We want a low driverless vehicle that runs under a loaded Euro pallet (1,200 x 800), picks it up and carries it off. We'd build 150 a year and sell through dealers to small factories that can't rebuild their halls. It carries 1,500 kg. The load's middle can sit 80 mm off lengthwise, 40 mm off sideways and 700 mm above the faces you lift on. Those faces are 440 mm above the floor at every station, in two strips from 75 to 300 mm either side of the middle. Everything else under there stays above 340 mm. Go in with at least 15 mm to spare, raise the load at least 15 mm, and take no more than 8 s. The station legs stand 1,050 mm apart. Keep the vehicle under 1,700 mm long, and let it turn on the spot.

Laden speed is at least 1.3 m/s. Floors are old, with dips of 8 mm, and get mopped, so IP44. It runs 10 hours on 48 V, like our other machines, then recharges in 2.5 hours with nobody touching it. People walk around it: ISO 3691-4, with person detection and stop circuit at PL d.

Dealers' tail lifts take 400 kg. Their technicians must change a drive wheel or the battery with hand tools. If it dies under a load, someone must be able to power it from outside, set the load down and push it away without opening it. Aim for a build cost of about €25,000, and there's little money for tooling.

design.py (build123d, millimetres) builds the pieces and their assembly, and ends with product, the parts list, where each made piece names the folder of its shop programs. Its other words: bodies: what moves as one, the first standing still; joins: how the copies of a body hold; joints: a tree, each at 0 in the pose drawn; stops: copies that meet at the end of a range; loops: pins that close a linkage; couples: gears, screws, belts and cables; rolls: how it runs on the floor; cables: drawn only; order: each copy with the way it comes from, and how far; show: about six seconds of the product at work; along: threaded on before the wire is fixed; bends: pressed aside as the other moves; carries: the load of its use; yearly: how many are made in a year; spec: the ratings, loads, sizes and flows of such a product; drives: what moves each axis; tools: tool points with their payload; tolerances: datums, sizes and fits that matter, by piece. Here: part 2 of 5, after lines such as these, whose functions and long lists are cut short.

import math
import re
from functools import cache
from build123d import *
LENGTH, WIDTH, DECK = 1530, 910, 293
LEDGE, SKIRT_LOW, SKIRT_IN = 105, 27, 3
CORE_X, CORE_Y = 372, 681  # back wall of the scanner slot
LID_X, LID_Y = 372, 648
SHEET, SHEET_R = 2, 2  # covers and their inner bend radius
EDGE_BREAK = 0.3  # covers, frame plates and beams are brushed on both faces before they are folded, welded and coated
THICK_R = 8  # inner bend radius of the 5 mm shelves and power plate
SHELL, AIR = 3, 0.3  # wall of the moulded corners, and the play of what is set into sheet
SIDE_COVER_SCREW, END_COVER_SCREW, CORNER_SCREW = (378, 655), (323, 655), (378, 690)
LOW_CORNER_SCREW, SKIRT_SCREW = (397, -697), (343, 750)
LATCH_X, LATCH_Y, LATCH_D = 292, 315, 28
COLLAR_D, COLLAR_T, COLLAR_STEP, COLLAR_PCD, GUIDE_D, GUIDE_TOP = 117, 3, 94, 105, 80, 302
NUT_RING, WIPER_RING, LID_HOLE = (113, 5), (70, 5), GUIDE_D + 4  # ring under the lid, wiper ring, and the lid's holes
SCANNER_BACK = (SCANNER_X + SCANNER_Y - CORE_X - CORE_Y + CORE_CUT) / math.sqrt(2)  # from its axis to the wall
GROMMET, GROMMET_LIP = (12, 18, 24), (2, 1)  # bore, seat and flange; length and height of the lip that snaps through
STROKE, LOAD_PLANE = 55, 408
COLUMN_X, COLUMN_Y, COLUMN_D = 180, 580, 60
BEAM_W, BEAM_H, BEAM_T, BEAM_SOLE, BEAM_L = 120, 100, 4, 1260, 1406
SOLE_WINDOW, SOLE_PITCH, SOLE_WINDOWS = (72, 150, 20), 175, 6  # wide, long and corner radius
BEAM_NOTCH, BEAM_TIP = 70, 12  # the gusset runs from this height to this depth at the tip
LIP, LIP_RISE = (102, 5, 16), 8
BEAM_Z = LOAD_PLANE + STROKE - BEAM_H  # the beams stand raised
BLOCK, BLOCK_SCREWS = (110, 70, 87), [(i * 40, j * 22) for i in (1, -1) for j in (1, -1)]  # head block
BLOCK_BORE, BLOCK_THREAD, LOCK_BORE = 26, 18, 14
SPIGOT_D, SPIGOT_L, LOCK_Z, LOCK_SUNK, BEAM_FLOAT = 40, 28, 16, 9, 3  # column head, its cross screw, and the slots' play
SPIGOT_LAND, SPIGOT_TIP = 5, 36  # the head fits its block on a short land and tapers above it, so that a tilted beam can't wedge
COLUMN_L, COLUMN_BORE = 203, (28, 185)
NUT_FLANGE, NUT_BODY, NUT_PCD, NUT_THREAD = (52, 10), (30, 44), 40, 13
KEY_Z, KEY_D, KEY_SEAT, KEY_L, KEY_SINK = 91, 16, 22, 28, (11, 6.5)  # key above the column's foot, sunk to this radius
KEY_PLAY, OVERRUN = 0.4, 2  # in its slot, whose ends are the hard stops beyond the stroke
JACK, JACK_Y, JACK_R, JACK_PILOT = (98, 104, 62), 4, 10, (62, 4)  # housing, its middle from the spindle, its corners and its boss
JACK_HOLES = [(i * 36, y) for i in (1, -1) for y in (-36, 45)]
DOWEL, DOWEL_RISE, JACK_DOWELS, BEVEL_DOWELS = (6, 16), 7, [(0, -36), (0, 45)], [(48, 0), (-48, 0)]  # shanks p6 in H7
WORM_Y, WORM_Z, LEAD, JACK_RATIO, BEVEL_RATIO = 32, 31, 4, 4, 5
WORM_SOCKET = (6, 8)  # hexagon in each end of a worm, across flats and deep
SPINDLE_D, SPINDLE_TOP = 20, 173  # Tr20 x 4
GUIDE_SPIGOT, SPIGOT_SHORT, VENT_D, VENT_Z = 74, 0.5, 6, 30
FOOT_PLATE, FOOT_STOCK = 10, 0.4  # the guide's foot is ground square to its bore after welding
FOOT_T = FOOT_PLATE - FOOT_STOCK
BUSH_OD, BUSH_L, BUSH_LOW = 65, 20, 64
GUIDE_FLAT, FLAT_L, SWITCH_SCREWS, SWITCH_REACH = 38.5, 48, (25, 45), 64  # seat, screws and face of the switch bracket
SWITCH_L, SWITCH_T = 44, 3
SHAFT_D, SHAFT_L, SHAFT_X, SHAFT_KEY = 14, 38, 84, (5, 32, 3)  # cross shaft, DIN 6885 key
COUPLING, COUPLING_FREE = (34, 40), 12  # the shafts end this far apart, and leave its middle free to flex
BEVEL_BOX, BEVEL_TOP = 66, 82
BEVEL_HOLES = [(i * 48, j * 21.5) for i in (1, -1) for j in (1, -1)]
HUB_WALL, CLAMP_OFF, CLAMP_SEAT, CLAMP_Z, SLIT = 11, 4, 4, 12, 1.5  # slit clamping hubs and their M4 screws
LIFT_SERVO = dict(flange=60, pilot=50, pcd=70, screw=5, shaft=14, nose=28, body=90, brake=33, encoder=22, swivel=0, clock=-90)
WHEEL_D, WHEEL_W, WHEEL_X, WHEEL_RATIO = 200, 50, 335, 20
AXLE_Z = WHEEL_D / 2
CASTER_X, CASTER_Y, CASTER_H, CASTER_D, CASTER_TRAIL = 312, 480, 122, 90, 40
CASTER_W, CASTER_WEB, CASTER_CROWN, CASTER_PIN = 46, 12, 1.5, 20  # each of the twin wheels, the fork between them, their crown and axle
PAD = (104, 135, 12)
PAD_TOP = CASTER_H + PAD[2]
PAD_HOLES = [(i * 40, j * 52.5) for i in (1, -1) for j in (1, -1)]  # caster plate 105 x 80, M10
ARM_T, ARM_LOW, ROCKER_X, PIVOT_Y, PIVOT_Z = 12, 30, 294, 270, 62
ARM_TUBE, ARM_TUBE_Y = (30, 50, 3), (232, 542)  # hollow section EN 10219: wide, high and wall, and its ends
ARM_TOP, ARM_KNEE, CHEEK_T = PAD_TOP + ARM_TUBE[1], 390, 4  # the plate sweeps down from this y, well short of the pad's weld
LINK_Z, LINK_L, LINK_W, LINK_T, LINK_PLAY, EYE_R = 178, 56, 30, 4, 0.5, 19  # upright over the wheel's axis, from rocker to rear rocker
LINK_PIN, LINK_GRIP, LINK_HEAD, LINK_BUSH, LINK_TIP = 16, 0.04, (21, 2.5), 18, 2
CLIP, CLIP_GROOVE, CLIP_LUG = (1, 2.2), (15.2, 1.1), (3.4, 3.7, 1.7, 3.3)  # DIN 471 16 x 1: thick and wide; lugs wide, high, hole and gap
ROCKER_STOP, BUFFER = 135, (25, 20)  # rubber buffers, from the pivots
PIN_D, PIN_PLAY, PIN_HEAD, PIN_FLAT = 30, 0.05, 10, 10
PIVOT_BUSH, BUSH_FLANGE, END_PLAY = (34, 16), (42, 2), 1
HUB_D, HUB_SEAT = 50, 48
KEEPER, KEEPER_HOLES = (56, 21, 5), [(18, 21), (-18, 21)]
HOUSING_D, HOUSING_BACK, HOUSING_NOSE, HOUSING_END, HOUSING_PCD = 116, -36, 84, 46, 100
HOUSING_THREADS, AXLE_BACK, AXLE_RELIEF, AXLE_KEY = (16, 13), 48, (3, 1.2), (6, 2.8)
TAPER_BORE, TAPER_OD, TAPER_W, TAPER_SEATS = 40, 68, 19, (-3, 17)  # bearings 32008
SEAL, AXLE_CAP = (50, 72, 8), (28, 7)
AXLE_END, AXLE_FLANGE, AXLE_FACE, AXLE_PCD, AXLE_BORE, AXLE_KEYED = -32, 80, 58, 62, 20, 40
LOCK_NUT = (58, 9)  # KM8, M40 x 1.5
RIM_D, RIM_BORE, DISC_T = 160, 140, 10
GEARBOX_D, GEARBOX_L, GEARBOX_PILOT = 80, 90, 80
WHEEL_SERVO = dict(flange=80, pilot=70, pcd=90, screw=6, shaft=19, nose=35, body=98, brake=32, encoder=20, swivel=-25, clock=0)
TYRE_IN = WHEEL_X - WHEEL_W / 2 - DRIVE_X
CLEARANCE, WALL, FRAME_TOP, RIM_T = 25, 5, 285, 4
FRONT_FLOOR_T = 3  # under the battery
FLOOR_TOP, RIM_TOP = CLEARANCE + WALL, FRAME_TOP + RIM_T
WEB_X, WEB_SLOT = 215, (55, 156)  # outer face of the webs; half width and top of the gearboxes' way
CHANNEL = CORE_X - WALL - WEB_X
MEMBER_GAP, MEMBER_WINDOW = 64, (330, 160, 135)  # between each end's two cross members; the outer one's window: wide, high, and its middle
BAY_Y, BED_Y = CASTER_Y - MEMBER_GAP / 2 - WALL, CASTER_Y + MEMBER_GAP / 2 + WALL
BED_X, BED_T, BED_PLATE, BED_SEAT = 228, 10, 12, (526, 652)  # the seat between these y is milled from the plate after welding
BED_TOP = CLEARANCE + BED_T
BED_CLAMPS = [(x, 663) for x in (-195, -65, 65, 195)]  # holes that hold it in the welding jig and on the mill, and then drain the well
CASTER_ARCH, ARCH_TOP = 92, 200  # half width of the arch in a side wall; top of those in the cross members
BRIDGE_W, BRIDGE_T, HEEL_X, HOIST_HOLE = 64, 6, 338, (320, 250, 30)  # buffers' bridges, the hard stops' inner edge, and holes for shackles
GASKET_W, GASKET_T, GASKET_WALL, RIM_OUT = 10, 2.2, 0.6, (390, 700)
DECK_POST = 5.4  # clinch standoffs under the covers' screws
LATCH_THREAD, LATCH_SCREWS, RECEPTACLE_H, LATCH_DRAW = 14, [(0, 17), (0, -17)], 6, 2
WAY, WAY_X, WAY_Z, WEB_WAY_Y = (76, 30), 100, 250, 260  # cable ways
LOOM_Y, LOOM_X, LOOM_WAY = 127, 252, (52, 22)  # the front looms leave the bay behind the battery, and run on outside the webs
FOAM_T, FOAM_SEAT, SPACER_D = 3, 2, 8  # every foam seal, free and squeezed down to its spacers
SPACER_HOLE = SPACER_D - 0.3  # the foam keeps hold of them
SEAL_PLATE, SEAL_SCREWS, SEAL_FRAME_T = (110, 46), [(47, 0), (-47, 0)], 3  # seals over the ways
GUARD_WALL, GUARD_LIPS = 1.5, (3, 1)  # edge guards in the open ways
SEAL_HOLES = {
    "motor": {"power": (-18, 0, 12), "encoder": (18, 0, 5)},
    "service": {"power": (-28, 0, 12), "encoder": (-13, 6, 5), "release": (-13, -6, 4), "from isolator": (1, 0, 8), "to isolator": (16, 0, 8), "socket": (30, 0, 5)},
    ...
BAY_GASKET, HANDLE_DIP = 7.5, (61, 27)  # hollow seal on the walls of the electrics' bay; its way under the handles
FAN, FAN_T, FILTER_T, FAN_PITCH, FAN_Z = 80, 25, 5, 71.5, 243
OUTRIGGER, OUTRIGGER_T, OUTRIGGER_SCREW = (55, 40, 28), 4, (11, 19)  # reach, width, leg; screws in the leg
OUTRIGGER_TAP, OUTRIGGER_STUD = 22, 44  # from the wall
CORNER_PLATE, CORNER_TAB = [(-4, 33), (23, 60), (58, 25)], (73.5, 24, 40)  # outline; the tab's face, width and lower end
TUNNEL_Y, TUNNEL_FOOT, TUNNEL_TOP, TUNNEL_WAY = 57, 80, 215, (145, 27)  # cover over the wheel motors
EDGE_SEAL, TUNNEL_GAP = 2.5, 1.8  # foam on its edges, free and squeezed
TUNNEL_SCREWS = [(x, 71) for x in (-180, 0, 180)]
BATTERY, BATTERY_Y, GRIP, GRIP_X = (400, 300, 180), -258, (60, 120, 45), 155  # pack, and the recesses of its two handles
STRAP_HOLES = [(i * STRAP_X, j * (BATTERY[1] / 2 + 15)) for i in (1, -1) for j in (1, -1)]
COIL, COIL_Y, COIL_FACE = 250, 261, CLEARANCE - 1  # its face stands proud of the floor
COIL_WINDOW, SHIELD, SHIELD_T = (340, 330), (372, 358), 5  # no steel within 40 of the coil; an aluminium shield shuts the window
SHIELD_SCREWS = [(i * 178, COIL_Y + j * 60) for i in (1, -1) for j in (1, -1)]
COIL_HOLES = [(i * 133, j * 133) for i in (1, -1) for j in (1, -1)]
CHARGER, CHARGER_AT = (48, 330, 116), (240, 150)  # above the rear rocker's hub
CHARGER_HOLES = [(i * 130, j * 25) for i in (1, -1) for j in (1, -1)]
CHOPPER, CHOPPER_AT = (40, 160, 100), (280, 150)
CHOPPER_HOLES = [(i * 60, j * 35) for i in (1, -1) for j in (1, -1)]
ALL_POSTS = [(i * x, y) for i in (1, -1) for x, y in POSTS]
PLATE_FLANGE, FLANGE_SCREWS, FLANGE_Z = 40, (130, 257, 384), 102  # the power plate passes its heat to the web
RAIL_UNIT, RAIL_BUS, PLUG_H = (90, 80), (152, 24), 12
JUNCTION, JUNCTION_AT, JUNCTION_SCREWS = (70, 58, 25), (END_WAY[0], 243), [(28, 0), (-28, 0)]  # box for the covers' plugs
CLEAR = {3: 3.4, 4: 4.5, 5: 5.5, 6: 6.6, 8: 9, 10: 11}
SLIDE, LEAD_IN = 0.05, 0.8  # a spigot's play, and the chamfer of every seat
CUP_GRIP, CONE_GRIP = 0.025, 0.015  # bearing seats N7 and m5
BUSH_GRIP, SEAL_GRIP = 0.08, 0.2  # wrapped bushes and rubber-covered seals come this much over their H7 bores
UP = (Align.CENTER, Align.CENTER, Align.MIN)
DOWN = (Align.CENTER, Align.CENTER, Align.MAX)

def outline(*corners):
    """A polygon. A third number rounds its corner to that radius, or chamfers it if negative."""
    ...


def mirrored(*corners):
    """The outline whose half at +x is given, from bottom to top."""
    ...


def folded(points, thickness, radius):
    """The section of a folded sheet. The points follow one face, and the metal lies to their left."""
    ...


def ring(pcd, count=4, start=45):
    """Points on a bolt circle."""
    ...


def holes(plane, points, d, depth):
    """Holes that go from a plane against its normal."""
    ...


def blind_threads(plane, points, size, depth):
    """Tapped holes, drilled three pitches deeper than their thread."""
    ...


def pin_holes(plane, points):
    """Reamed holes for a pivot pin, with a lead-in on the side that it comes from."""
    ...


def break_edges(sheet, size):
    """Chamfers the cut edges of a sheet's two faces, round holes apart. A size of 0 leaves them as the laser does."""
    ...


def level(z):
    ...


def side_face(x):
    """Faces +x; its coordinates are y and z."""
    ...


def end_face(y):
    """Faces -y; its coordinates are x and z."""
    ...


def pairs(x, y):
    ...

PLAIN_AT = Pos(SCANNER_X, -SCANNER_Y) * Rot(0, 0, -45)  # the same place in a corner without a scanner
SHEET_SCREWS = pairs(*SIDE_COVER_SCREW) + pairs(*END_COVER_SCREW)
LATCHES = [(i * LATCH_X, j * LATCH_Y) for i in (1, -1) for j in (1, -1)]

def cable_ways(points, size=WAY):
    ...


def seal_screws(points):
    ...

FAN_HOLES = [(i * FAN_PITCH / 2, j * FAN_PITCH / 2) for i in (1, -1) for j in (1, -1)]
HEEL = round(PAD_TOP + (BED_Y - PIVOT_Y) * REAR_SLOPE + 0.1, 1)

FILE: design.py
def cross_member(ways, size=WAY):
    with BuildPart() as member:
        with BuildSketch(Plane.XZ):
            add(mirrored((WEB_X, CLEARANCE), (WEB_X, ARCH_TOP, 15), (HEEL_X, ARCH_TOP, 15), (HEEL_X, HEEL, 3), (CORE_X - WALL, HEEL), (CORE_X - WALL, FRAME_TOP)))
            add(cable_ways(ways, size), mode=Mode.SUBTRACT)
        extrude(amount=WALL / 2, both=True)
        holes(end_face(-WALL / 2), pairs(*HOIST_HOLE[:2]), HOIST_HOLE[2], WALL)
    return member.part


def fan_seat():
    holes(end_face(-WALL / 2), [(0, FAN_Z)], FAN - 4, WALL)
    holes(end_face(-WALL / 2), [(x, FAN_Z + z) for x, z in FAN_HOLES], 4, WALL)


def make_front_member(edge_break=EDGE_BREAK):
    with BuildPart() as member:
        add(cross_member(pairs(LOOM_X, WAY_Z), LOOM_WAY))
        fan_seat()
        break_edges(member.part, edge_break)
    return member.part


def make_rear_member(edge_break=EDGE_BREAK):
    with BuildPart() as member:
        add(cross_member(pairs(WAY_X, WAY_Z)))
        fan_seat()
        holes(end_face(-WALL / 2), seal_screws(pairs(WAY_X, WAY_Z)), 4, WALL)
        break_edges(member.part, edge_break)
    return member.part


def make_bed_member(edge_break=EDGE_BREAK):
    """It carries the inner edge of a jack bed."""
    with BuildPart() as member:
        add(cross_member(pairs(WAY_X, WAY_Z)))
        with BuildSketch(end_face(-WALL / 2)):
            with Locations((0, MEMBER_WINDOW[2])):
                RectangleRounded(*MEMBER_WINDOW[:2], 30)
        extrude(amount=-WALL, mode=Mode.SUBTRACT)
        holes(end_face(-WALL / 2), [(JUNCTION_AT[0] + x, JUNCTION_AT[1] + z) for x, z in JUNCTION_SCREWS], 4, WALL)
        break_edges(member.part, edge_break)
    return member.part


WEB_WAYS = [(WEB_WAY_Y, WAY_Z), (LOOM_Y, WAY_Z)]


def plain_web():
    (slot, top), (dip, deep) = WEB_SLOT, HANDLE_DIP
    with BuildPart() as web:
        with BuildSketch(Plane.YZ):
            add(mirrored((slot, top, 25), (slot, FLOOR_TOP), (BAY_Y, FLOOR_TOP), (BAY_Y, FRAME_TOP), (dip, FRAME_TOP), (dip, FRAME_TOP - deep, 8)))
            add(cable_ways(WEB_WAYS), mode=Mode.SUBTRACT)
        extrude(amount=WALL / 2, both=True)
        holes(side_face(WALL / 2), seal_screws(WEB_WAYS), 4, WALL)
    return web.part


def make_left_web(edge_break=EDGE_BREAK):
    with BuildPart() as web:
        add(plain_web())
        pin_holes(-side_face(-WALL / 2), pairs(PIVOT_Y, -PIVOT_Z))
        holes(side_face(WALL / 2), [(CHOPPER_AT[0] + y, CHOPPER_AT[1] + z) for y, z in CHOPPER_HOLES], CLEAR[6], WALL)
        break_edges(web.part, edge_break)
    return web.part


def make_right_web(edge_break=EDGE_BREAK):
    with BuildPart() as web:
        add(plain_web())
        pin_holes(side_face(WALL / 2), pairs(PIVOT_Y, PIVOT_Z))
        holes(side_face(WALL / 2), [(CHARGER_AT[0] + y, CHARGER_AT[1] + z) for y, z in CHARGER_HOLES], CLEAR[6], WALL)
        holes(side_face(WALL / 2), [(y, FLANGE_Z) for y in FLANGE_SCREWS], 5, WALL)
        break_edges(web.part, edge_break)
    return web.part


def make_front_floor(edge_break=EDGE_BREAK):
    with BuildPart() as floor:
        with Locations((0, -WEB_SLOT[0], 0)):
            Box(2 * WEB_X, BAY_Y - WEB_SLOT[0], FRONT_FLOOR_T, align=(Align.CENTER, Align.MAX, Align.MAX))
        holes(Plane.XY, [(x, -y) for x, y in TUNNEL_SCREWS], 4, FRONT_FLOOR_T)
        holes(Plane.XY, [(x, BATTERY_Y + y) for x, y in STRAP_HOLES], 4, FRONT_FLOOR_T)
        break_edges(floor.part, edge_break)
    return floor.part


def make_rear_floor(edge_break=EDGE_BREAK):
    with BuildPart() as floor:
        with BuildSketch():
            with Locations((0, WEB_SLOT[0])):
                Rectangle(2 * WEB_X, BAY_Y - WEB_SLOT[0], align=(Align.CENTER, Align.MIN))
            with Locations((0, COIL_Y)):
                RectangleRounded(*COIL_WINDOW, 20, mode=Mode.SUBTRACT)
        extrude(amount=-WALL)
        holes(Plane.XY, TUNNEL_SCREWS, 4, WALL)
        holes(Plane.XY, ALL_POSTS + SHIELD_SCREWS, 5, WALL)
        break_edges(floor.part, edge_break)
    return floor.part


def make_coil_shield(edge_break=EDGE_BREAK):
    """It carries the coil, and keeps its field off the steel. It is bedded on sealant, whose layer isn't drawn."""
    with BuildPart() as shield:
        with BuildSketch():
            with Locations((0, COIL_Y)):
                RectangleRounded(*SHIELD, 8)
                RectangleRounded(COIL + 1, COIL + 1, 20, mode=Mode.SUBTRACT)
        extrude(amount=-SHIELD_T)
        holes(Plane.XY, [(x, COIL_Y + y) for x, y in COIL_HOLES], 4, SHIELD_T)
        holes(Plane.XY, ALL_POSTS + SHIELD_SCREWS, CLEAR[5], SHIELD_T)
        break_edges(shield.part, edge_break)
    return shield.part


def on_bed(jack, bevel):
    """Holes of both jacks and of the bevel gearbox between them."""
    return [(i * COLUMN_X + x, COLUMN_Y + y) for i in (1, -1) for x, y in jack] + [(x, COLUMN_Y + WORM_Y + y) for x, y in bevel]


def bed_plate(edge_break=EDGE_BREAK):
    """The bed as it is welded in; its seat will lie at z = 0."""
    with BuildPart() as plate:
        with BuildSketch(level(-BED_T)):
            add(mirrored((WEB_X, BED_Y), (BED_X, BED_Y + 20), (BED_X, CORE_Y - WALL)))
            with Locations(*BED_CLAMPS):
                Circle(CLEAR[8] / 2, mode=Mode.SUBTRACT)
        extrude(amount=BED_PLATE)
        break_edges(plate.part, edge_break)
    return plate.part


def make_jack_bed():
    """Both beds are faced in one setting of the welded frame, flat and level within 0.05; dowels put each end's three gearboxes in line."""
    with BuildPart() as bed:
        add(bed_plate())
        with Locations((0, BED_SEAT[0])):
            Box(2 * BED_X, BED_SEAT[1] - BED_SEAT[0], BED_PLATE - BED_T, align=(Align.CENTER, Align.MIN, Align.MIN), mode=Mode.SUBTRACT)
        holes(Plane.XY, on_bed(JACK_HOLES, []), 8, BED_T)
        holes(Plane.XY, on_bed([], BEVEL_HOLES), 5, BED_T)
        holes(Plane.XY, on_bed(JACK_DOWELS, BEVEL_DOWELS), DOWEL[0], BED_T)
        chamfer(bed.faces().sort_by(Axis.Z)[0].edges().filter_by(GeomType.CIRCLE), EDGE_BREAK)  # where drills and taps break through
    return bed.part


def make_stop_bridge():
    with BuildPart() as bridge:
        Box(CHANNEL, BRIDGE_W, BRIDGE_T, align=UP)
        Hole(3)  # M6, for a rubber buffer
    return bridge.part


def make_side_rim(edge_break=EDGE_BREAK):
    inner, half, catch = LID_X - GASKET_W, LID_Y - GASKET_W, LATCH_X - 17
    tab = [(inner, LATCH_Y + 34, 5), (catch, LATCH_Y + 24, 5), (catch, LATCH_Y - 24, 5), (inner, LATCH_Y - 34, 5)]  # carries a latch's receptacle
    with BuildPart() as rim:
        with BuildSketch():
            add(outline((RIM_OUT[0], -half), (RIM_OUT[0], half), (inner, half), *tab, *[(x, -y, r) for x, y, r in reversed(tab)], (inner, -half)))
        extrude(amount=RIM_T)
        holes(level(RIM_T), LATCHES[:2], LATCH_THREAD + 7, RIM_T)
        holes(level(RIM_T), [(x + dx, y + dy) for x, y in LATCHES[:2] for dx, dy in LATCH_SCREWS], 4, RIM_T)
        break_edges(rim.part, edge_break)
    return rim.part


def make_end_rim(edge_break=EDGE_BREAK):
    with BuildPart() as rim:
        with BuildSketch():
            add(mirrored((RIM_OUT[0], LID_Y - GASKET_W), (RIM_OUT[0], RIM_OUT[1], 6)))
        extrude(amount=RIM_T)
        holes(level(RIM_T), SHEET_SCREWS, DECK_POST, RIM_T)
        holes(level(RIM_T), pairs(*CORNER_SCREW), 3, RIM_T)
        break_edges(rim.part, edge_break)
    return rim.part


def make_deck_spacer():
    """Clinched into the rim from below; a cover rides up its chamfer at the end of its way in."""
    with BuildPart() as spacer:
        Cylinder(DECK_POST / 2, DECK - SHEET - FRAME_TOP, align=UP)
        chamfer(spacer.edges().sort_by(Axis.Z)[-1], 0.4)
        Hole(1.5)
    return spacer.part


TUNNEL_END, TUNNEL_LOW = WEB_X - WALL - TUNNEL_GAP, FLOOR_TOP + FOAM_SEAT
CLINCH_HOLE = 5.4  # for a self-clinching nut M4


def tunnel_section():
    return folded([(TUNNEL_GAP, TUNNEL_TOP - SHEET), (TUNNEL_Y, TUNNEL_TOP - SHEET), (TUNNEL_Y, TUNNEL_LOW), (TUNNEL_FOOT, TUNNEL_LOW)], SHEET, SHEET_R)


def make_tunnel_half(edge_break=EDGE_BREAK):
    """Two of them shut the wheel motors out of the electrics' bay, and come off to reach their plugs."""
    with BuildPart() as half:
        with BuildSketch(Plane.YZ):
            add(tunnel_section())
        extrude(amount=TUNNEL_END, both=True)
        with BuildSketch(level(TUNNEL_TOP)):
            add(cable_ways([TUNNEL_WAY]))
        extrude(amount=-SHEET, mode=Mode.SUBTRACT)
        holes(level(TUNNEL_TOP), seal_screws([TUNNEL_WAY]), CLINCH_HOLE, SHEET)
        holes(level(TUNNEL_LOW + SHEET), TUNNEL_SCREWS, CLEAR[4], SHEET)
        break_edges(half.part, edge_break)
    return half.part


def make_tunnel_gasket():
    """Foam all round a half: on both ends, along the ridge, and under the foot."""
    long, foot = 2 * (TUNNEL_END + EDGE_SEAL), TUNNEL_FOOT - TUNNEL_Y - SHEET - SHEET_R
    with BuildPart() as gasket:
        with BuildSketch(side_face(TUNNEL_END), side_face(-TUNNEL_END - EDGE_SEAL)):
            add(tunnel_section())
            offset(amount=1, kind=Kind.INTERSECTION)
        extrude(amount=EDGE_SEAL, dir=(1, 0, 0))
        with Locations((0, TUNNEL_GAP, TUNNEL_TOP - SHEET / 2)):
            Box(long, EDGE_SEAL, SHEET + 2, align=(Align.CENTER, Align.MAX, Align.CENTER))
        with Locations((0, TUNNEL_FOOT, TUNNEL_LOW)):
            Box(long, foot, FOAM_T, align=(Align.CENTER, Align.MAX, Align.MAX))
        holes(level(TUNNEL_LOW), TUNNEL_SCREWS, SPACER_HOLE, FOAM_T)
    return gasket.part


def make_seal_frame():
    with BuildPart() as frame:
        with BuildSketch():
            RectangleRounded(*SEAL_PLATE, 6)
            add(cable_ways([(0, 0)]), mode=Mode.SUBTRACT)
        extrude(amount=SEAL_FRAME_T)
        holes(level(SEAL_FRAME_T), SEAL_SCREWS, CLEAR[4], SEAL_FRAME_T)
    return frame.part


def make_edge_guard(way):
    """The wall lies between z = 0 and z = -WALL."""
    with BuildPart() as guard:
        for z, thick, lip in ((0, GUARD_WALL, GUARD_LIPS[0]), (-WALL, WALL, 0), (-WALL - GUARD_WALL, GUARD_WALL, GUARD_LIPS[1])):
            with BuildSketch(level(z)):
                RectangleRounded(way[0] + 2 * lip, way[1] + 2 * lip, 10 + lip)
                RectangleRounded(way[0] - 2 * GUARD_WALL, way[1] - 2 * GUARD_WALL, 10 - GUARD_WALL, mode=Mode.SUBTRACT)
            extrude(amount=thick)
    return guard.part


def cable_seal(name):
    """Its holes grip their cables. A knife cut from the edge to each lets a plugged cable in; the cuts aren't drawn."""
    with BuildPart() as seal:
        with BuildSketch():
            RectangleRounded(*SEAL_PLATE, 6)
        extrude(amount=FOAM_T)
        holes(level(FOAM_T), SEAL_SCREWS, SPACER_HOLE, FOAM_T)
        for along, across, d in SEAL_HOLES[name].values():
            holes(level(FOAM_T), [(along, across)], d - 0.5, FOAM_T)
    return seal.part


def make_motor_seal():
    return cable_seal("motor")


def make_service_seal():
    return cable_seal("service")


def make_panel_seal():
    return cable_seal("panel")


def make_signal_seal():
    return cable_seal("signal")


def make_charger_seal():
    return cable_seal("charger")


def make_antenna_seal():
    return cable_seal("antenna")


def make_grommet():
    """The wall lies between z = 0 and z = -WALL."""
    bore, seat, flange = (d / 2 for d in GROMMET)
    top, low, lip = GROMMET_LIP[0], -WALL - GROMMET_LIP[0], seat + GROMMET_LIP[1]
    with BuildPart() as grommet:
        with BuildSketch(Plane.XZ):
            add(outline((bore, low, 1), (seat - 0.5, low), (lip, -WALL), (seat, -WALL), (seat, 0), (flange, 0), (flange, top, 1), (bore, top, 1)))
        revolve(axis=Axis.Z)
    return grommet.part


def make_bay_gasket():
    dip, low, top = HANDLE_DIP[0], FRAME_TOP - HANDLE_DIP[1], FRAME_TOP + BAY_GASKET
    with BuildPart() as gasket:
        with BuildSketch(side_face(WEB_X - WALL), side_face(-WEB_X)):
            add(mirrored((dip, low, 8), (dip, FRAME_TOP), (BAY_Y, FRAME_TOP), (BAY_Y, top), (dip - BAY_GASKET, top), (dip - BAY_GASKET, low + BAY_GASKET)))
        extrude(amount=WALL)
        with Locations(*[(0, j * (BAY_Y + WALL / 2), FRAME_TOP) for j in (1, -1)]):
            Box(2 * WEB_X, WALL, BAY_GASKET, align=UP)
    return gasket.part


def make_outrigger():
    """Its leg lies on the wall at x = 0, and the cover on its arm at z = 0."""
    reach, wide, leg = OUTRIGGER
    with BuildPart() as outrigger:
        with BuildSketch(Plane.XZ):
            add(folded([(reach, 0), (0, 0), (0, -leg)], OUTRIGGER_T, OUTRIGGER_T))
        extrude(amount=wide / 2, both=True)
        holes(side_face(OUTRIGGER_T), pairs(OUTRIGGER_SCREW[0], -OUTRIGGER_SCREW[1]), CLEAR[5], OUTRIGGER_T)
        holes(Plane.XY, [(OUTRIGGER_TAP, 0)], 4, OUTRIGGER_T)
        with BuildSketch():  # a skirt's stud slides in here
            with Locations((reach, 0)):
                SlotCenterToCenter(2 * (reach - OUTRIGGER_STUD + 1), CLEAR[5])
        extrude(amount=-OUTRIGGER_T, mode=Mode.SUBTRACT)
    return outrigger.part


def make_scanner_shelf():
    """A lower corner lies on it, and its tab stands behind that corner's round to take a kick."""
    (face, wide, low), top = CORNER_TAB, LEDGE - SHELL
    half = [(-SCANNER_BACK, CORNER_PLATE[0][1]), *CORNER_PLATE]
    with BuildPart() as shelf:
        with BuildSketch(level(top)):
            Polygon(*[(u, -v) for u, v in half], *reversed(half), align=None)
        extrude(amount=-WALL)
        with BuildSketch(Plane.XZ):
            add(folded([(face, low), (face, top), (half[-1][0], top)], WALL, THICK_R))
        extrude(amount=wide / 2, both=True)
    return shelf.part


def make_plain_shelf():
    """The same, notched for the core's square corner."""
    with BuildPart() as shelf:
        add(make_scanner_shelf())
        with Locations(PLAIN_AT.inverse()):
            Box(2 * CORE_X, 2 * CORE_Y, LEDGE, align=UP, mode=Mode.SUBTRACT)
        holes(Plane(PLAIN_AT.inverse()).offset(LEDGE - SHELL), [LOW_CORNER_SCREW], 3, WALL)
    return shelf.part


# ================================================================ running gear
# Each side has two rockers, with a caster at the outer end of each. The front one carries the drive wheel, and the rear one bears on it through
# a link. So the tyres keep 43% of the weight wherever along the beams the load lies, and both ends resist roll.
# With 1,500 kg lying 100 along, 50 across and 800 above the beams, in a stop of 1 m/s2 in a curve of 0.5, either way:
#   the lighter tyre bears 2.3 kN and needs a friction of 0.32 (0.43 on the spring brakes alone); the heavier bears 5.5 kN;
#   a caster bears 575 kg (640), or 755 while another hangs over a hollow. It takes 1.7 m/s2 to pitch the chassis, and 2.6 to lift a side.
# A caster that swings round under that load works the welds of its pad through some 80 MPa, or 55 with the load in the middle.
def caster_arm(j):
    """The corners of a rocker's plate from under its pivot to over its caster; j is -1 at the front."""
    return [(j * (PIVOT_Y + HUB_D / 2), ARM_LOW, 40), (j * ARM_KNEE, PAD_TOP, 30), (j * ARM_TUBE_Y[1], PAD_TOP), (j * ARM_TUBE_Y[1], ARM_TOP, 6)]


def make_rocker(edge_break=EDGE_BREAK):
    nose, ear = HOUSING_D / 2 + 6, LINK_Z + EYE_R
    with BuildPart() as rocker:
        with BuildSketch(Plane.YZ):
            add(outline((nose, ARM_LOW, 45), *caster_arm(-1), (-2 * EYE_R, ARM_TOP, 20), (-EYE_R, ear, 15), (EYE_R, ear, 15), (nose, AXLE_Z + 45, 40)))
        extrude(amount=ARM_T / 2, both=True, dir=(1, 0, 0))
        face = side_face(ARM_T / 2)
        holes(face, [(-PIVOT_Y, PIVOT_Z)], HUB_SEAT, ARM_T)
        holes(face, [(0, AXLE_Z)], HOUSING_NOSE, ARM_T)
        holes(face, [(y, AXLE_Z + z) for y, z in ring(HOUSING_PCD)], CLEAR[8], ARM_T)
        holes(face, [(0, LINK_Z)], LINK_BUSH, ARM_T)
        break_edges(rocker.part, edge_break)
    return rocker.part


def make_rear_rocker(edge_break=EDGE_BREAK):
    """Its nose reaches over the wheel's housing."""
    eye = LINK_Z + LINK_L
    with BuildPart() as rocker:
        with BuildSketch(Plane.YZ):
            add(outline((PIVOT_Y - HUB_D / 2, ARM_LOW, 40), *caster_arm(1), (ARM_TUBE_Y[0] - 50, ARM_TOP, 80), (EYE_R, eye + EYE_R, 30),
                        (-EYE_R, eye + EYE_R, 15), (-EYE_R, eye - EYE_R, 15), (EYE_R, eye - EYE_R, 30)))
        extrude(amount=ARM_T / 2, both=True)
        holes(side_face(ARM_T / 2), [(PIVOT_Y, PIVOT_Z)], HUB_SEAT, ARM_T)
        holes(side_face(ARM_T / 2), [(0, eye)], LINK_BUSH, ARM_T)
        break_edges(rocker.part, edge_break)
    return rocker.part


def make_rocker_tube():
    """Welded along the plate and onto the pad: a closed section, since the caster twists the arm as it swivels."""
    wide, high, wall = ARM_TUBE
    with BuildPart() as tube:
        with BuildSketch(Plane.XZ):
            RectangleRounded(wide, high, 2 * wall)
            RectangleRounded(wide - 2 * wall, high - 2 * wall, wall, mode=Mode.SUBTRACT)
        extrude(amount=(ARM_TUBE_Y[1] - ARM_TUBE_Y[0]) / 2, both=True)
    return tube.part


def make_rocker_cheek():
    """With the plate on the tube's other side, it takes that twist down into the hub."""
    back, front, top = PIVOT_Y - PIVOT_Z + ARM_LOW, ARM_KNEE - 20, ARM_TOP - 10
    with BuildPart() as cheek:
        with BuildSketch(Plane.YZ):
            add(outline((back, ARM_LOW, 26), (PIVOT_Y + HUB_D / 2, ARM_LOW, 30), (front, PAD_TOP + 10, 20), (front, top, 8), (back, top, 8)))
        extrude(amount=CHEEK_T / 2, both=True)
        holes(side_face(CHEEK_T / 2), [(PIVOT_Y, PIVOT_Z)], HUB_SEAT, CHEEK_T)
    return cheek.part


LINK_FACE = ARM_T / 2 + LINK_PLAY + LINK_T  # the link plates' outer faces, from the rockers' middle


def make_link_plate():
    """Its lower hole is at the origin, and the upper one along x."""
    with BuildPart() as plate:
        with BuildSketch():
            with Locations((LINK_L / 2, 0)):
                SlotCenterToCenter(LINK_L, LINK_W)
        extrude(amount=LINK_T)
        holes(level(LINK_T), [(0, 0), (LINK_L, 0)], LINK_PIN, LINK_T)
    return plate.part


def make_link_pin():
    """z = 0 lies midway between the link plates. It is pressed into the outer one, as in a chain's connecting link, so that it turns only in its bush."""
    r, seat, head = (LINK_PIN - PIN_PLAY) / 2, (LINK_PIN + LINK_GRIP) / 2, LINK_HEAD[0] / 2
    groove, neck, top = -LINK_FACE - CLIP_GROOVE[1], LINK_FACE - LINK_T, LINK_FACE + LINK_HEAD[1]
    with BuildPart() as pin:
        with BuildSketch(Plane.XZ):
            add(outline((0, groove - LINK_TIP), (r, groove - LINK_TIP, -0.5), (r, groove), (CLIP_GROOVE[0] / 2, groove), (CLIP_GROOVE[0] / 2, -LINK_FACE),
                        (r, -LINK_FACE), (r, neck - LINK_PLAY), (seat, neck), (seat, LINK_FACE), (head, LINK_FACE), (head, top, -0.5), (0, top)))
        revolve(axis=Axis.Z)
    return pin.part


def make_circlip():
    (thick, wide), (lug, high, eye, gap), inner = CLIP, CLIP_LUG, CLIP_GROOVE[0] / 2
    across = (gap + lug) / 2
    with BuildPart() as clip:
        with BuildSketch():
            with Locations((0, 0.2 * wide)):
                Circle(inner + 0.8 * wide)
            with Locations(*pairs(across, -0.6 * inner)):
                Rectangle(lug, inner + high, align=(Align.CENTER, Align.MAX))
            Circle(inner + high, mode=Mode.INTERSECT)
            Circle(inner, mode=Mode.SUBTRACT)
            Rectangle(gap, inner + 2 * high, align=(Align.CENTER, Align.MAX), mode=Mode.SUBTRACT)
        extrude(amount=thick)
        holes(level(thick), pairs(across, -math.sqrt((inner + high - eye) ** 2 - across ** 2)), eye, thick)
    return clip.part


def make_caster_pad():
    with BuildPart() as pad:
        with BuildSketch():
            RectangleRounded(*PAD[:2], 6)
        extrude(amount=PAD[2])
        holes(level(PAD[2]), PAD_HOLES, 10, PAD[2])
    return pad.part


HUB_SPARE = BUSH_FLANGE[1] + END_PLAY / 2
ROCKER_HUB = (WEB_X + HUB_SPARE - ROCKER_X, CORE_X - WALL - HUB_SPARE - ROCKER_X)

def make_rocker_hub():
    """A tube with a shoulder for the rocker's plate, whose middle is at z = 0, and one bore for both bushes."""
    (low, high), seat, neck = ROCKER_HUB, PIVOT_BUSH[0] / 2, HUB_SEAT / 2 - 0.1
    with BuildPart() as hub:
        with BuildSketch(Plane.XZ):
            add(outline((seat, low, -LEAD_IN), (HUB_D / 2, low, -LEAD_IN), (HUB_D / 2, -ARM_T / 2), (neck, -ARM_T / 2), (neck, high, -LEAD_IN),
                        (seat, high, -LEAD_IN)))
        revolve(axis=Axis.Z)
    return hub.part


def make_rocker_pin():
    """z = 0 is the outer face of the wall that it is pushed through; the keeper drops into its slot."""
    with BuildPart() as pin:
        with Locations((0, 0, PIN_HEAD)):
            Cylinder((PIN_D - PIN_PLAY) / 2, CHANNEL + 2 * WALL + 1 + PIN_HEAD, align=DOWN)
        chamfer(pin.edges().filter_by(GeomType.CIRCLE), 1)
        with Locations((0, PIN_FLAT, -0.1)):
            Box(PIN_D, PIN_D, KEEPER[2] + 0.4, align=(Align.CENTER, Align.MIN, Align.MIN), mode=Mode.SUBTRACT)
    return pin.part


def make_keeper():
    with BuildPart() as keeper:
        with BuildSketch():
            with Locations((0, PIN_FLAT + 0.1)):
                RectangleRounded(*KEEPER[:2], 3, align=(Align.CENTER, Align.MIN))
        extrude(amount=KEEPER[2])
        holes(level(KEEPER[2]), KEEPER_HOLES, CLEAR[5], KEEPER[2])
    return keeper.part


def make_bearing_housing():
    inner, outer = TAPER_SEATS
    seal, pilot, waist, seat = HOUSING_END - SEAL[2] - 0.5, HOUSING_BACK + 5, TAPER_OD / 2 - 4, (TAPER_OD - CUP_GRIP) / 2
    with BuildPart() as housing:
        with BuildSketch(Plane.XZ):
            add(outline((GEARBOX_PILOT / 2, HOUSING_BACK, -LEAD_IN), (HOUSING_D / 2, HOUSING_BACK, -LEAD_IN), (HOUSING_D / 2, 0, -LEAD_IN),
                        ((HOUSING_NOSE - SLIDE) / 2, 0), ((HOUSING_NOSE - SLIDE) / 2, HOUSING_END, -LEAD_IN), (SEAL[1] / 2, HOUSING_END, -LEAD_IN),
                        (SEAL[1] / 2, seal), (seat, seal, -LEAD_IN), (seat, outer), (waist, outer), (waist, inner),
                        (seat, inner), (seat, pilot, -LEAD_IN), (GEARBOX_PILOT / 2, pilot)))
        revolve(axis=Axis.Z)
        blind_threads(Plane.XY, ring(HOUSING_PCD), 8, HOUSING_THREADS[0])
        blind_threads(-level(HOUSING_BACK), ring(HOUSING_PCD, start=0), 6, HOUSING_THREADS[1])
    return housing.part


NUT_FACE = TAPER_SEATS[0] - TAPER_W  # the lock nut bears on the inner bearing here


def make_axle():
    r, shoulder, back, end = TAPER_BORE / 2, TAPER_SEATS[1] + TAPER_W, AXLE_BACK, AXLE_FACE + DISC_T - 2
    keyed, relief, seat = AXLE_END + AXLE_KEYED, r - AXLE_RELIEF[1], r + CONE_GRIP / 2
    with BuildPart() as axle:
        with BuildSketch(Plane.XZ):
            add(outline((AXLE_BORE / 2, AXLE_END, -LEAD_IN), (r, AXLE_END, -1), (r, NUT_FACE), (relief, NUT_FACE), (relief, NUT_FACE + AXLE_RELIEF[0]),
                        (seat, NUT_FACE + AXLE_RELIEF[0]), (seat, shoulder), (SEAL[0] / 2, shoulder, -LEAD_IN), (SEAL[0] / 2, back), (AXLE_FLANGE / 2, back, -LEAD_IN),
                        (AXLE_FLANGE / 2, AXLE_FACE, -LEAD_IN), (r - SLIDE / 2, AXLE_FACE), (r - SLIDE / 2, end, -LEAD_IN),
                        (AXLE_CAP[0] / 2, end, -LEAD_IN), (AXLE_CAP[0] / 2, keyed), (AXLE_BORE / 2, keyed)))
        revolve(axis=Axis.Z)
        with Locations((0, 0, AXLE_END)):  # keyway 6 wide, DIN 6885
            Box(AXLE_BORE / 2 + AXLE_KEY[1], AXLE_KEY[0], AXLE_KEYED, align=(Align.MIN, Align.CENTER, Align.MIN), mode=Mode.SUBTRACT)
        holes(level(AXLE_FACE), ring(AXLE_PCD, 6, 0), 8, AXLE_FACE - back)
    return axle.part


def make_wheel_centre():
    rim, bore, outside = RIM_D / 2, RIM_BORE / 2, TYRE_IN + WHEEL_W
    with BuildPart() as centre:
        with BuildSketch(Plane.XZ):
            add(outline((bore, TYRE_IN, -LEAD_IN), (rim, TYRE_IN), (rim, outside), (bore, outside, -LEAD_IN), (bore, AXLE_FACE + DISC_T, 3),
                        (TAPER_BORE / 2, AXLE_FACE + DISC_T), (TAPER_BORE / 2, AXLE_FACE, -LEAD_IN), (bore, AXLE_FACE, 3)))
        revolve(axis=Axis.Z)
        holes(level(AXLE_FACE + DISC_T), ring(AXLE_PCD, 6, 0), CLEAR[8], DISC_T)
    return centre.part


def sleeve(bore, outside, length, edge=0):
    """A plain ring that stands on z = 0."""
    with BuildPart() as part:
        Cylinder(outside / 2, length, align=UP)
        if edge:
            chamfer(part.edges().filter_by(GeomType.CIRCLE), edge)
        Hole(bore / 2)
    return part.part


def make_tyre():
    return sleeve(RIM_D, WHEEL_D, WHEEL_W, 3)


def make_bearing_cup():
    with BuildPart() as cup:
        with BuildSketch(Plane.XZ):
            add(outline((28.3, 0), (TAPER_OD / 2, 0, 1), (TAPER_OD / 2, 14.5), (31.9, 14.5)))
        revolve(axis=Axis.Z)
    return cup.part


def make_bearing_cone():
    """The inner ring with its rollers, drawn as one cone."""
    with BuildPart() as cone:
        with BuildSketch(Plane.XZ):
            add(outline((TAPER_BORE / 2, 0), (24, 0), (24, 2), (28.75, 2), (31.85, 14.5), (26, 16), (26, TAPER_W), (TAPER_BORE / 2, TAPER_W, 1)))
        revolve(axis=Axis.Z)
    return cone.part


def make_axle_cap():
    """It shuts the hollow axle, whose keyway would let water past the lip seal."""
    with BuildPart() as cap:
        Cylinder((AXLE_CAP[0] + SEAL_GRIP) / 2, AXLE_CAP[1], align=DOWN)
        chamfer(cap.edges().filter_by(GeomType.CIRCLE), 0.5)
        holes(-level(-AXLE_CAP[1]), [(0, 0)], AXLE_CAP[0] - 4, AXLE_CAP[1] - 2)
    return cap.part


def make_axle_seal():
    bore, outside, wide = SEAL[0], SEAL[1] + SEAL_GRIP, SEAL[2]
    with BuildPart() as seal:
        with BuildSketch(Plane.XZ):
            Polygon((outside / 2, 0), (outside / 2, wide), (outside / 2 - 2, wide), (outside / 2 - 2, 2), (bore / 2 + 3, 2), (bore / 2 + 3, wide - 1),
                    (bore / 2, wide - 2), (bore / 2 + 1.5, 0), align=None)
        revolve(axis=Axis.Z)
    return seal.part


def make_lock_nut():
    with BuildPart() as nut:
        add(sleeve(TAPER_BORE, *LOCK_NUT, 1))
        with PolarLocations(LOCK_NUT[0] / 2, 4):
            Box(5, 6, LOCK_NUT[1], align=UP, mode=Mode.SUBTRACT)
    return nut.part


def make_pivot_bush():
    with BuildPart() as bush:
        Cylinder((PIVOT_BUSH[0] + BUSH_GRIP) / 2, PIVOT_BUSH[1] - BUSH_FLANGE[1], align=DOWN)
        chamfer(bush.edges().sort_by(Axis.Z)[0], 0.5)
        Cylinder(BUSH_FLANGE[0] / 2, BUSH_FLANGE[1], align=UP)
        Hole(PIN_D / 2)
    return bush.part


def make_buffer():
    with BuildPart() as buffer:
        Cylinder(BUFFER[0] / 2, BUFFER[1], align=DOWN)
        Cylinder(3, 10, align=UP)
    return buffer.part


def make_caster_plate():
    with BuildPart() as plate:
        with BuildSketch():
            RectangleRounded(*PAD[:2], 10)
        extrude(amount=-8)
        Cylinder(40, 17, align=DOWN)
        holes(Plane.XY, PAD_HOLES, CLEAR[10], 8)
        holes(-level(-17), [(0, 0)], 30.1, 12)
    return plate.part


CASTER_AXLE, CASTER_TWIN = (CASTER_TRAIL, CASTER_D / 2 - CASTER_H), (CASTER_WEB + END_PLAY + CASTER_W) / 2


def make_caster_fork():
    y, z = CASTER_AXLE
    with BuildPart() as fork:
        with Locations((0, 0, -17.05)):
            Cylinder(40, 9, align=DOWN)
            Cylinder(15, 12, align=UP)
        with BuildSketch(Plane.YZ):
            add(outline((-36, -25), (y - 12, z - 18, 14), (y + 18, z - 18, 14), (y + 18, z + 10), (36, -25)))
        extrude(amount=CASTER_WEB / 2, both=True)
        with Locations((0, y, z)):
            Cylinder(CASTER_PIN / 2, 2 * CASTER_TWIN + CASTER_W, rotation=(0, 90, 0))
    return fork.part


def make_caster_wheel():
    """Crowned, and free of its twin, so that the pair rolls round as the fork swivels."""
    half, r, bore = CASTER_W / 2, CASTER_D / 2, CASTER_PIN / 2 + 0.05
    with BuildPart() as wheel:
        with BuildSketch():
            with BuildLine():
                ThreePointArc((half, r - CASTER_CROWN), (0, r), (-half, r - CASTER_CROWN))
                Polyline((-half, r - CASTER_CROWN), (-half, bore), (half, bore), (half, r - CASTER_CROWN))
            make_face()
        revolve(axis=Axis.X)
    return wheel.part


# ---------------------------------------------------------------- servo motors: flange face at z = 0, shaft toward +z
def servo_plugs(flange, body, brake, encoder, swivel, clock, **_):
    """Tips of the plugs, with z along their cables. The power plug is angled toward the tail; the encoder's is straight."""
    return {"power": Pos(-flange / 2 - PLUG_H, 0, 18 - body) * Rot(180 + swivel, 0, 0) * Pos(0, 0, 2 * PLUG_H),
            "encoder": Rot(0, 0, clock) * Pos(-flange / 2 - PLUG_H + 6, 0, -body - brake - encoder / 2) * Rot(0, -90, 0)}


def servo_stator(flange, pilot, pcd, screw, shaft, body, **rest):
    with BuildPart() as stator:
        with BuildSketch():
            RectangleRounded(flange, flange, 5)
        extrude(amount=-body)
        holes(level(-8), ring(pcd), 2 * screw + 2, body)
        with Locations(*[(x * 1.16, y * 1.16, -8) for x, y in ring(pcd)]):
            Box(2.7 * screw, 2.7 * screw, body, align=DOWN, mode=Mode.SUBTRACT)  # room for the key
        holes(Plane.XY, ring(pcd), CLEAR[screw], 8)
        Cylinder((pilot - SLIDE) / 2, 3, align=UP)
        with Locations(Pos(-flange / 2 - PLUG_H, 0, 18 - body) * Rot(0, 90, 0)):
            Cylinder(8, PLUG_H + 1, align=UP)
        with Locations(servo_plugs(flange, body=body, **rest)["power"]):
            Cylinder(10, 3 * PLUG_H, align=DOWN)
        holes(level(3), [(0, 0)], shaft + 0.1, body + 3)
        holes(level(-14), [(0, 0)], flange / 2 + 1, body - 28)
    return stator.part


def servo_rotor(flange, shaft, nose, body, brake, encoder, **_):
    with BuildPart() as rotor:
        with Locations((0, 0, nose)):
            Cylinder(shaft / 2, nose + body + brake + encoder / 2, align=DOWN)
        chamfer(rotor.edges().filter_by(GeomType.CIRCLE), 0.5)
        with Locations((0, 0, -14.1)):
            Cylinder(flange / 4, body - 28.2, align=DOWN)  # magnets
        with Locations((0, 0, -body - 6)):
            Cylinder(flange / 2 - 9, 4, align=DOWN)  # brake disc
    return rotor.part


def servo_brake(flange, shaft, body, brake, **_):
    with BuildPart() as case:
        with Locations((0, 0, -body)):
            Cylinder(flange / 2 - 2, brake, align=DOWN)
        holes(level(-body), [(0, 0)], shaft + 1, brake)
        holes(level(-body - 5.8), [(0, 0)], flange - 16, 4.4)
    return case.part


def servo_encoder(flange, shaft, body, brake, encoder, **rest):
    with BuildPart() as case:
        with Locations((0, 0, -body - brake)):
            Cylinder(flange / 2 - 6, encoder, align=DOWN)
        fillet(case.edges().sort_by(Axis.Z)[0], 2)
        with Locations(servo_plugs(flange, body, brake, encoder, **rest)["encoder"]):
            Cylinder(7, PLUG_H + 3, align=DOWN)
        holes(level(-body - brake), [(0, 0)], shaft + 1, encoder / 2 + 1)
    return case.part


def clamp_screw(shaft, z):
    """Where the head of a slit hub's screw bears; the slit is at -x, and the screw comes from -y."""
    return end_face(-CLAMP_SEAT).location * Pos(-shaft / 2 - CLAMP_OFF, z)


def clamping_slit(shaft, low, high, screws):
    with Locations((0, 0, low)):
        Box(shaft / 2 + HUB_WALL, SLIT, high - low, align=(Align.MAX, Align.CENTER, Align.MIN), mode=Mode.SUBTRACT)
    with Locations(*[clamp_screw(shaft, z) for z in screws]):
        Cylinder(3.8, 20, align=UP, mode=Mode.SUBTRACT)
        Cylinder(CLEAR[4] / 2, CLAMP_SEAT, align=DOWN, mode=Mode.SUBTRACT)
        Cylinder(2, 24, align=DOWN, mode=Mode.SUBTRACT)


def motor_seat(motor, flange, pilot, pcd, screw, shaft, nose, **_):
    """A gearbox's seat for a servo: pilot, room for the clamping hub, the way to its screw, and four threads."""
    face = Plane(motor * Rot(180, 0, 0))
    holes(face, [(0, 0)], pilot, 4)
    holes(face, [(0, 0)], shaft + 2 * HUB_WALL + 0.1, nose + 4)
    holes(face, ring(pcd), screw, 2.5 * screw)
    with Locations(motor * clamp_screw(shaft, CLAMP_Z)):
        Cylinder(4, flange, align=UP, mode=Mode.SUBTRACT)


def gearbox_input(pinion, reach, shaft, nose, **_):
    """Clamping hub and pinion; z = 0 is the motor's flange."""
    with BuildPart() as hub:
        with Locations((0, 0, 5)):
            Cylinder(shaft / 2 + HUB_WALL, nose - 1.1, align=UP)
            Cylinder(pinion / 2, reach - 5, align=UP)
        holes(-level(5), [(0, 0)], shaft, nose - 4)
        clamping_slit(shaft, 5, nose, [CLAMP_Z])
    return hub.part


MOTOR_FACE = HOUSING_BACK - GEARBOX_L


def make_planetary_case():
    with BuildPart() as case:
        with Locations((0, 0, HOUSING_BACK)):
            Cylinder(HOUSING_D / 2, 10, align=DOWN)
            Cylinder(GEARBOX_D / 2 - 1, GEARBOX_L, align=DOWN)
            Cylinder((GEARBOX_PILOT - SLIDE) / 2, 3, align=UP)
        with BuildSketch(level(MOTOR_FACE)):
            RectangleRounded(GEARBOX_D, GEARBOX_D, 5)
        extrude(amount=22)
        holes(level(HOUSING_BACK), ring(HOUSING_PCD, start=0), CLEAR[6], 10)
        holes(level(HOUSING_BACK + 3), [(0, 0)], AXLE_BORE + 0.1, GEARBOX_L)
        holes(level(HOUSING_BACK - 14), [(0, 0)], 62, 32)
        motor_seat(Pos(0, 0, MOTOR_FACE), **WHEEL_SERVO)
    return case.part


def make_planetary_output():
    with BuildPart() as output:
        with Locations((0, 0, HOUSING_BACK - 14.1)):
            Cylinder(30, 31.8, align=DOWN)  # planet carriers
            Cylinder(AXLE_BORE / 2 - 0.01, 52, align=UP)
        chamfer(output.edges().sort_by(Axis.Z)[-1], 0.5)
        with Locations((0, 0, AXLE_END + 3)):
            Box(AXLE_BORE / 2 + 2.5, 5.98, 28, align=(Align.MIN, Align.CENTER, Align.MIN))  # key
    return output.part


def make_planetary_input():
    return gearbox_input(14, GEARBOX_L - 46.5, **WHEEL_SERVO)


# ================================================================ lift
def make_beam(edge_break=EDGE_BREAK):
    half, tip = BEAM_W / 2, BEAM_L / 2
    with BuildPart() as beam:
        with BuildSketch(Plane.XZ):
            add(folded([(half, 0), (half, BEAM_H), (-half, BEAM_H), (-half, 0)], BEAM_T, BEAM_T))
        extrude(amount=tip, both=True)
        with BuildSketch(Plane.YZ):
            Polygon((BEAM_SOLE / 2, 0), (tip, 0), (tip, BEAM_H - BEAM_TIP), (BEAM_SOLE / 2, BEAM_NOTCH), align=None)
            mirror(about=Plane.YZ)
        extrude(amount=half, both=True, mode=Mode.SUBTRACT)
        break_edges(beam.part, edge_break)
    return beam.part


def make_beam_sole(edge_break=EDGE_BREAK):
    with BuildPart() as sole:
        with BuildSketch():
            Rectangle(BEAM_W - 2 * BEAM_T, BEAM_SOLE)
            with GridLocations(0, SOLE_PITCH, 1, SOLE_WINDOWS):
                RectangleRounded(*SOLE_WINDOW, mode=Mode.SUBTRACT)
            with Locations((0, -COLUMN_Y)):  # located at the front
                Circle(SPIGOT_D / 2 + 0.2, mode=Mode.SUBTRACT)
                with Locations(*BLOCK_SCREWS):
                    Circle(CLEAR[8] / 2, mode=Mode.SUBTRACT)
            with Locations((0, COLUMN_Y)):  # slotted at the rear, so that the columns can't bind
                SlotCenterToCenter(BEAM_FLOAT, SPIGOT_D + 0.4, rotation=90, mode=Mode.SUBTRACT)
                with Locations(*BLOCK_SCREWS):
                    SlotCenterToCenter(BEAM_FLOAT, CLEAR[8], rotation=90, mode=Mode.SUBTRACT)
        extrude(amount=BEAM_T)
        break_edges(sole.part, edge_break)
    return sole.part


def make_beam_lip():
    with BuildPart() as lip:
        with BuildSketch():
            RectangleRounded(LIP[0], LIP[2], 1.5)
        extrude(amount=LIP[1])
    return lip.part


def make_head_block():
    """It takes the column's head, and fills the beam as a bulkhead."""
    face = -end_face(BLOCK[1] / 2)
    with BuildPart() as block:
        Box(*BLOCK, align=UP)
        holes(-Plane.XY, [(0, 0)], SPIGOT_D, BLOCK_BORE)
        chamfer(block.edges().filter_by(GeomType.CIRCLE).sort_by(Axis.Z)[0], LEAD_IN)
        blind_threads(-Plane.XY, BLOCK_SCREWS, 8, BLOCK_THREAD)
        holes(face, [(0, BEAM_T - LOCK_Z)], CLEAR[8], BLOCK[1] / 2)
        holes(face, [(0, BEAM_T - LOCK_Z)], LOCK_BORE, LOCK_SUNK)
    return block.part


def make_column():
    """Its foot is at z = 0, and the key points to +x."""
    r, head, top = (COLUMN_D - SLIDE) / 2, (SPIGOT_D - SLIDE) / 2, COLUMN_L + SPIGOT_L
    flange, body = NUT_FLANGE[0] / 2 + 0.2, NUT_BODY[0] / 2
    with BuildPart() as column:
        with BuildSketch(Plane.XZ):
            add(outline((flange, 0, -LEAD_IN), (r, 0, -1), (r, COLUMN_L, -1), (head, COLUMN_L), (head, COLUMN_L + BEAM_T + SPIGOT_LAND),
                        (SPIGOT_TIP / 2, top, -1), (0, top), (0, COLUMN_BORE[1]), (COLUMN_BORE[0] / 2, COLUMN_BORE[1]),
                        (COLUMN_BORE[0] / 2, NUT_BODY[1] + 1), (body, NUT_BODY[1] + 1), (body, NUT_FLANGE[1], -LEAD_IN), (flange, NUT_FLANGE[1])))
        revolve(axis=Axis.Z)
        blind_threads(-level(NUT_FLANGE[1]), ring(NUT_PCD), 5, NUT_THREAD)
        holes(side_face(r), [(0, KEY_Z)], KEY_D, r - KEY_SEAT)
        holes(side_face(r), [(0, KEY_Z)], 6, r)
        holes(end_face(-head), [(0, COLUMN_L + LOCK_Z)], 8, SPIGOT_D)
    return column.part


GUIDE_Z = BED_TOP + JACK[2]
COLUMN_Z = BEAM_Z - COLUMN_L
GUIDE_L = GUIDE_TOP - GUIDE_Z
BUSH_HIGH = GUIDE_L - WIPER_RING[1] - LEAD_IN - BUSH_L
KEY_TOP = COLUMN_Z + KEY_Z - GUIDE_Z  # the raised key, above the jack
SWITCH_Z = (KEY_TOP + KEY_D / 2, KEY_TOP - STROKE - KEY_D / 2)  # a switch trips when the key's edge reaches its middle


def make_guide():
    """Its foot stands on the jack at z = 0; both bushes lie in one bore. Its head shows above the collar, and holds the wiper ring."""
    r, neck, pilot, wiper = GUIDE_D / 2, GUIDE_SPIGOT / 2 - 0.1, JACK_PILOT[0] / 2, WIPER_RING[0] / 2
    with BuildPart() as guide:
        with BuildSketch(Plane.XZ):
            add(outline((pilot, SPIGOT_SHORT, -LEAD_IN), (neck, SPIGOT_SHORT, -0.5), (neck, FOOT_T), (r, FOOT_T), (r, GUIDE_L, -2.5), (wiper, GUIDE_L, -0.5),
                        (wiper, GUIDE_L - WIPER_RING[1]), (BUSH_OD / 2, GUIDE_L - WIPER_RING[1], -LEAD_IN), (BUSH_OD / 2, BUSH_LOW), (pilot, BUSH_LOW)))
        revolve(axis=Axis.Z)
        with BuildSketch(side_face(r)):
            with Locations((0, KEY_TOP - STROKE / 2)):
                SlotOverall(STROKE + 2 * OVERRUN + KEY_D, KEY_D + KEY_PLAY, rotation=90)
        extrude(amount=-12, mode=Mode.SUBTRACT)
        with Locations((GUIDE_FLAT, 0, BUSH_LOW)):  # seat of the switch bracket
            Box(5, GUIDE_D, FLAT_L, align=(Align.MIN, Align.CENTER, Align.MAX), mode=Mode.SUBTRACT)
        holes(side_face(r), [(0, z) for z in SWITCH_SCREWS], 5, 12)
        holes(-side_face(-r), [(0, -VENT_Z)], VENT_D, 12)  # vents the room under the column, and lets a grease gun reach the spindle
    return guide.part


def make_guide_foot(stock=0):
    with BuildPart() as foot:
        with BuildSketch(level(FOOT_T)):
            with Locations((0, JACK_Y)):
                RectangleRounded(*JACK[:2], JACK_R)
        extrude(amount=-FOOT_T - stock)
        holes(level(FOOT_T), [(0, 0)], GUIDE_SPIGOT, FOOT_PLATE)
        holes(level(FOOT_T), JACK_HOLES, CLEAR[8], FOOT_PLATE)
    return foot.part


def make_switch_bracket():
    low, crank = SWITCH_SCREWS[0] - 8, SWITCH_SCREWS[1] + 16
    with BuildPart() as bracket:
        with BuildSketch(Plane.XZ):
            add(folded([(SWITCH_REACH, SWITCH_Z[0] + 16), (SWITCH_REACH, crank), (GUIDE_FLAT, crank), (GUIDE_FLAT, low)], SWITCH_T, SWITCH_T))
        extrude(amount=13, both=True)
        with BuildSketch(side_face(SWITCH_REACH)):
            with Locations(*[(0, z) for z in SWITCH_Z]):
                SlotCenterToCenter(6, 12.4, rotation=90)
        extrude(amount=SWITCH_T, mode=Mode.SUBTRACT)
        holes(side_face(GUIDE_FLAT + SWITCH_T), [(0, z) for z in SWITCH_SCREWS], CLEAR[5], SWITCH_T)
    return bracket.part


def make_cross_shaft():
    wide, long, deep = SHAFT_KEY
    with BuildPart() as shaft:
        Cylinder(SHAFT_D / 2, SHAFT_L)
        chamfer(shaft.edges().filter_by(GeomType.CIRCLE), 0.5)
        with BuildSketch(side_face(SHAFT_D / 2)):
            SlotOverall(long, wide, rotation=90)
        extrude(amount=-deep, mode=Mode.SUBTRACT)
    return shaft.part


def make_shaft_key():
    wide, long, deep = SHAFT_KEY
    with BuildPart() as key:
        with BuildSketch(side_face(SHAFT_D / 2 - deep)):
            SlotOverall(long, wide, rotation=90)
        extrude(amount=wide)
    return key.part


COUPLING_HUB = (COUPLING[1] - COUPLING_FREE) / 2
COUPLING_SCREWS = [i * (COUPLING_FREE + COUPLING_HUB) / 2 for i in (1, -1)]


def make_coupling():
    """Two clamping hubs; between them a relieved middle, which two crossed pairs of slits let flex."""
    d, long = COUPLING
    with BuildPart() as coupling:
        Cylinder(d / 2, long)
        chamfer(coupling.edges().filter_by(GeomType.CIRCLE), 1)
        Hole(SHAFT_D / 2)
        Box(SHAFT_D / 2 + 2.3, SHAFT_KEY[0], long, align=(Align.MIN, Align.CENTER, Align.CENTER), mode=Mode.SUBTRACT)
        Cylinder(SHAFT_D / 2 + 3, COUPLING_FREE, mode=Mode.SUBTRACT)
        for z, turn in ((COUPLING_FREE / 6, 0), (-COUPLING_FREE / 6, 90)):
            with Locations(*[Rot(0, 0, turn + half) * Pos(3, 0, z) for half in (0, 180)]):
                Box(d, d, SLIT, align=(Align.MIN, Align.CENTER, Align.CENTER), mode=Mode.SUBTRACT)
        for z in COUPLING_SCREWS:
            clamping_slit(SHAFT_D, z - COUPLING_HUB / 2, z + COUPLING_HUB / 2, [z])
    return coupling.part


def through_shaft(reach, middle, middle_l):
    """A gearbox's shaft along z, which stands out on both sides."""
    with BuildPart() as shaft:
        Cylinder(SHAFT_D / 2, 2 * reach)
        chamfer(shaft.edges().filter_by(GeomType.CIRCLE), 0.5)
        Cylinder(middle / 2, middle_l)
    return shaft.part


def make_jack_case():
    with BuildPart() as case:
        with BuildSketch():
            with Locations((0, JACK_Y)):
                RectangleRounded(*JACK[:2], JACK_R)
        extrude(amount=JACK[2])
        with Locations((0, 0, JACK[2])):
            Cylinder((JACK_PILOT[0] - SLIDE) / 2, JACK_PILOT[1], align=UP)
        chamfer(case.edges().sort_by(Axis.Z)[-1], LEAD_IN)
        holes(level(JACK[2]), JACK_HOLES, CLEAR[8], JACK[2])
        holes(level(DOWEL_RISE + 2), JACK_DOWELS, DOWEL[0], DOWEL_RISE + 2)
        holes(level(JACK[2] + JACK_PILOT[1]), [(0, 0)], SPINDLE_D + 0.1, JACK[2] - 4)
        holes(level(WORM_Z + 10.05), [(0, 0)], 48, 20.1)
        holes(side_face(JACK[0] / 2), [(WORM_Y, WORM_Z)], SHAFT_D + 0.1, JACK[0])
        holes(side_face(20.1), [(WORM_Y, WORM_Z)], 19, 40.2)
    return case.part


def make_jack_spindle():
    with BuildPart() as spindle:
        with Locations((0, 0, SPINDLE_TOP)):
            Cylinder(SPINDLE_D / 2, SPINDLE_TOP - 9, align=DOWN)
        chamfer(spindle.edges().sort_by(Axis.Z)[-1], 2)
        with Locations((0, 0, WORM_Z)):
            Cylinder(23, 20)  # worm wheel
    return spindle.part


def make_jack_worm():
    """Its ends have no key: while the coupling's hub is slack, a hexagon key in the free end sets this column alone, 1 mm a turn.

    Clamped, the hub grips with 15 N m; the most laden jack asks 3.5, and the motor's peak is 11.
    A key from outside the skirt then winds the whole end down by hand, with 12.3 N m at most while the motor's brake slips.
    """
    reach = COLUMN_X - SHAFT_X - SHAFT_L / 2 - COUPLING_FREE
    with BuildPart() as worm:
        add(through_shaft(reach, 17, 40))
        with BuildSketch(level(reach), -level(-reach)):
            RegularPolygon(WORM_SOCKET[0] / 2, 6, major_radius=False)
        extrude(amount=-WORM_SOCKET[1], mode=Mode.SUBTRACT)
    return worm.part


def make_jack_nut():
    with BuildPart() as nut:
        Cylinder((NUT_BODY[0] - SLIDE) / 2, NUT_BODY[1], align=UP)
        chamfer(nut.edges().sort_by(Axis.Z)[-1], LEAD_IN)
        Cylinder(NUT_FLANGE[0] / 2, NUT_FLANGE[1], align=UP)
        Hole(SPINDLE_D / 2)
        holes(-Plane.XY, ring(NUT_PCD), CLEAR[5], NUT_FLANGE[1])
        holes(-Plane.XY, ring(NUT_PCD), 9.5, 5.5)
    return nut.part


LIFT_MOTOR_AT = Pos(0, 0, BEVEL_TOP) * Rot(0, 0, 90) * Rot(180, 0, 0)


def make_bevel_case():
    with BuildPart() as case:
        Box(BEVEL_BOX, BEVEL_BOX, BEVEL_TOP, align=UP)
        Box(2 * BEVEL_HOLES[0][0] + 16, BEVEL_BOX, 10, align=UP)
        fillet(case.edges().filter_by(Axis.Z), 4)
        holes(level(10), BEVEL_HOLES, CLEAR[5], 10)
        holes(level(10), BEVEL_DOWELS, DOWEL[0], 10)
        holes(side_face(BEVEL_BOX / 2), [(0, WORM_Z)], SHAFT_D + 0.1, BEVEL_BOX)
        holes(side_face(10.1), [(0, WORM_Z)], 34, 20.2)
        holes(level(BEVEL_TOP), [(0, 0)], 12, BEVEL_TOP - WORM_Z)
        motor_seat(LIFT_MOTOR_AT, **LIFT_SERVO)
    return case.part


def make_bevel_output():
    reach = SHAFT_X - SHAFT_L / 2 - COUPLING_FREE
    with BuildPart() as shaft:
        add(through_shaft(reach, 32, 20))
        with Locations(*[(0, 0, i * (reach - COUPLING_HUB / 2)) for i in (1, -1)]):  # keys
            Box(SHAFT_D / 2 + 2, SHAFT_KEY[0], COUPLING_HUB - 2, align=(Align.MIN, Align.CENTER, Align.CENTER))
    return shaft.part
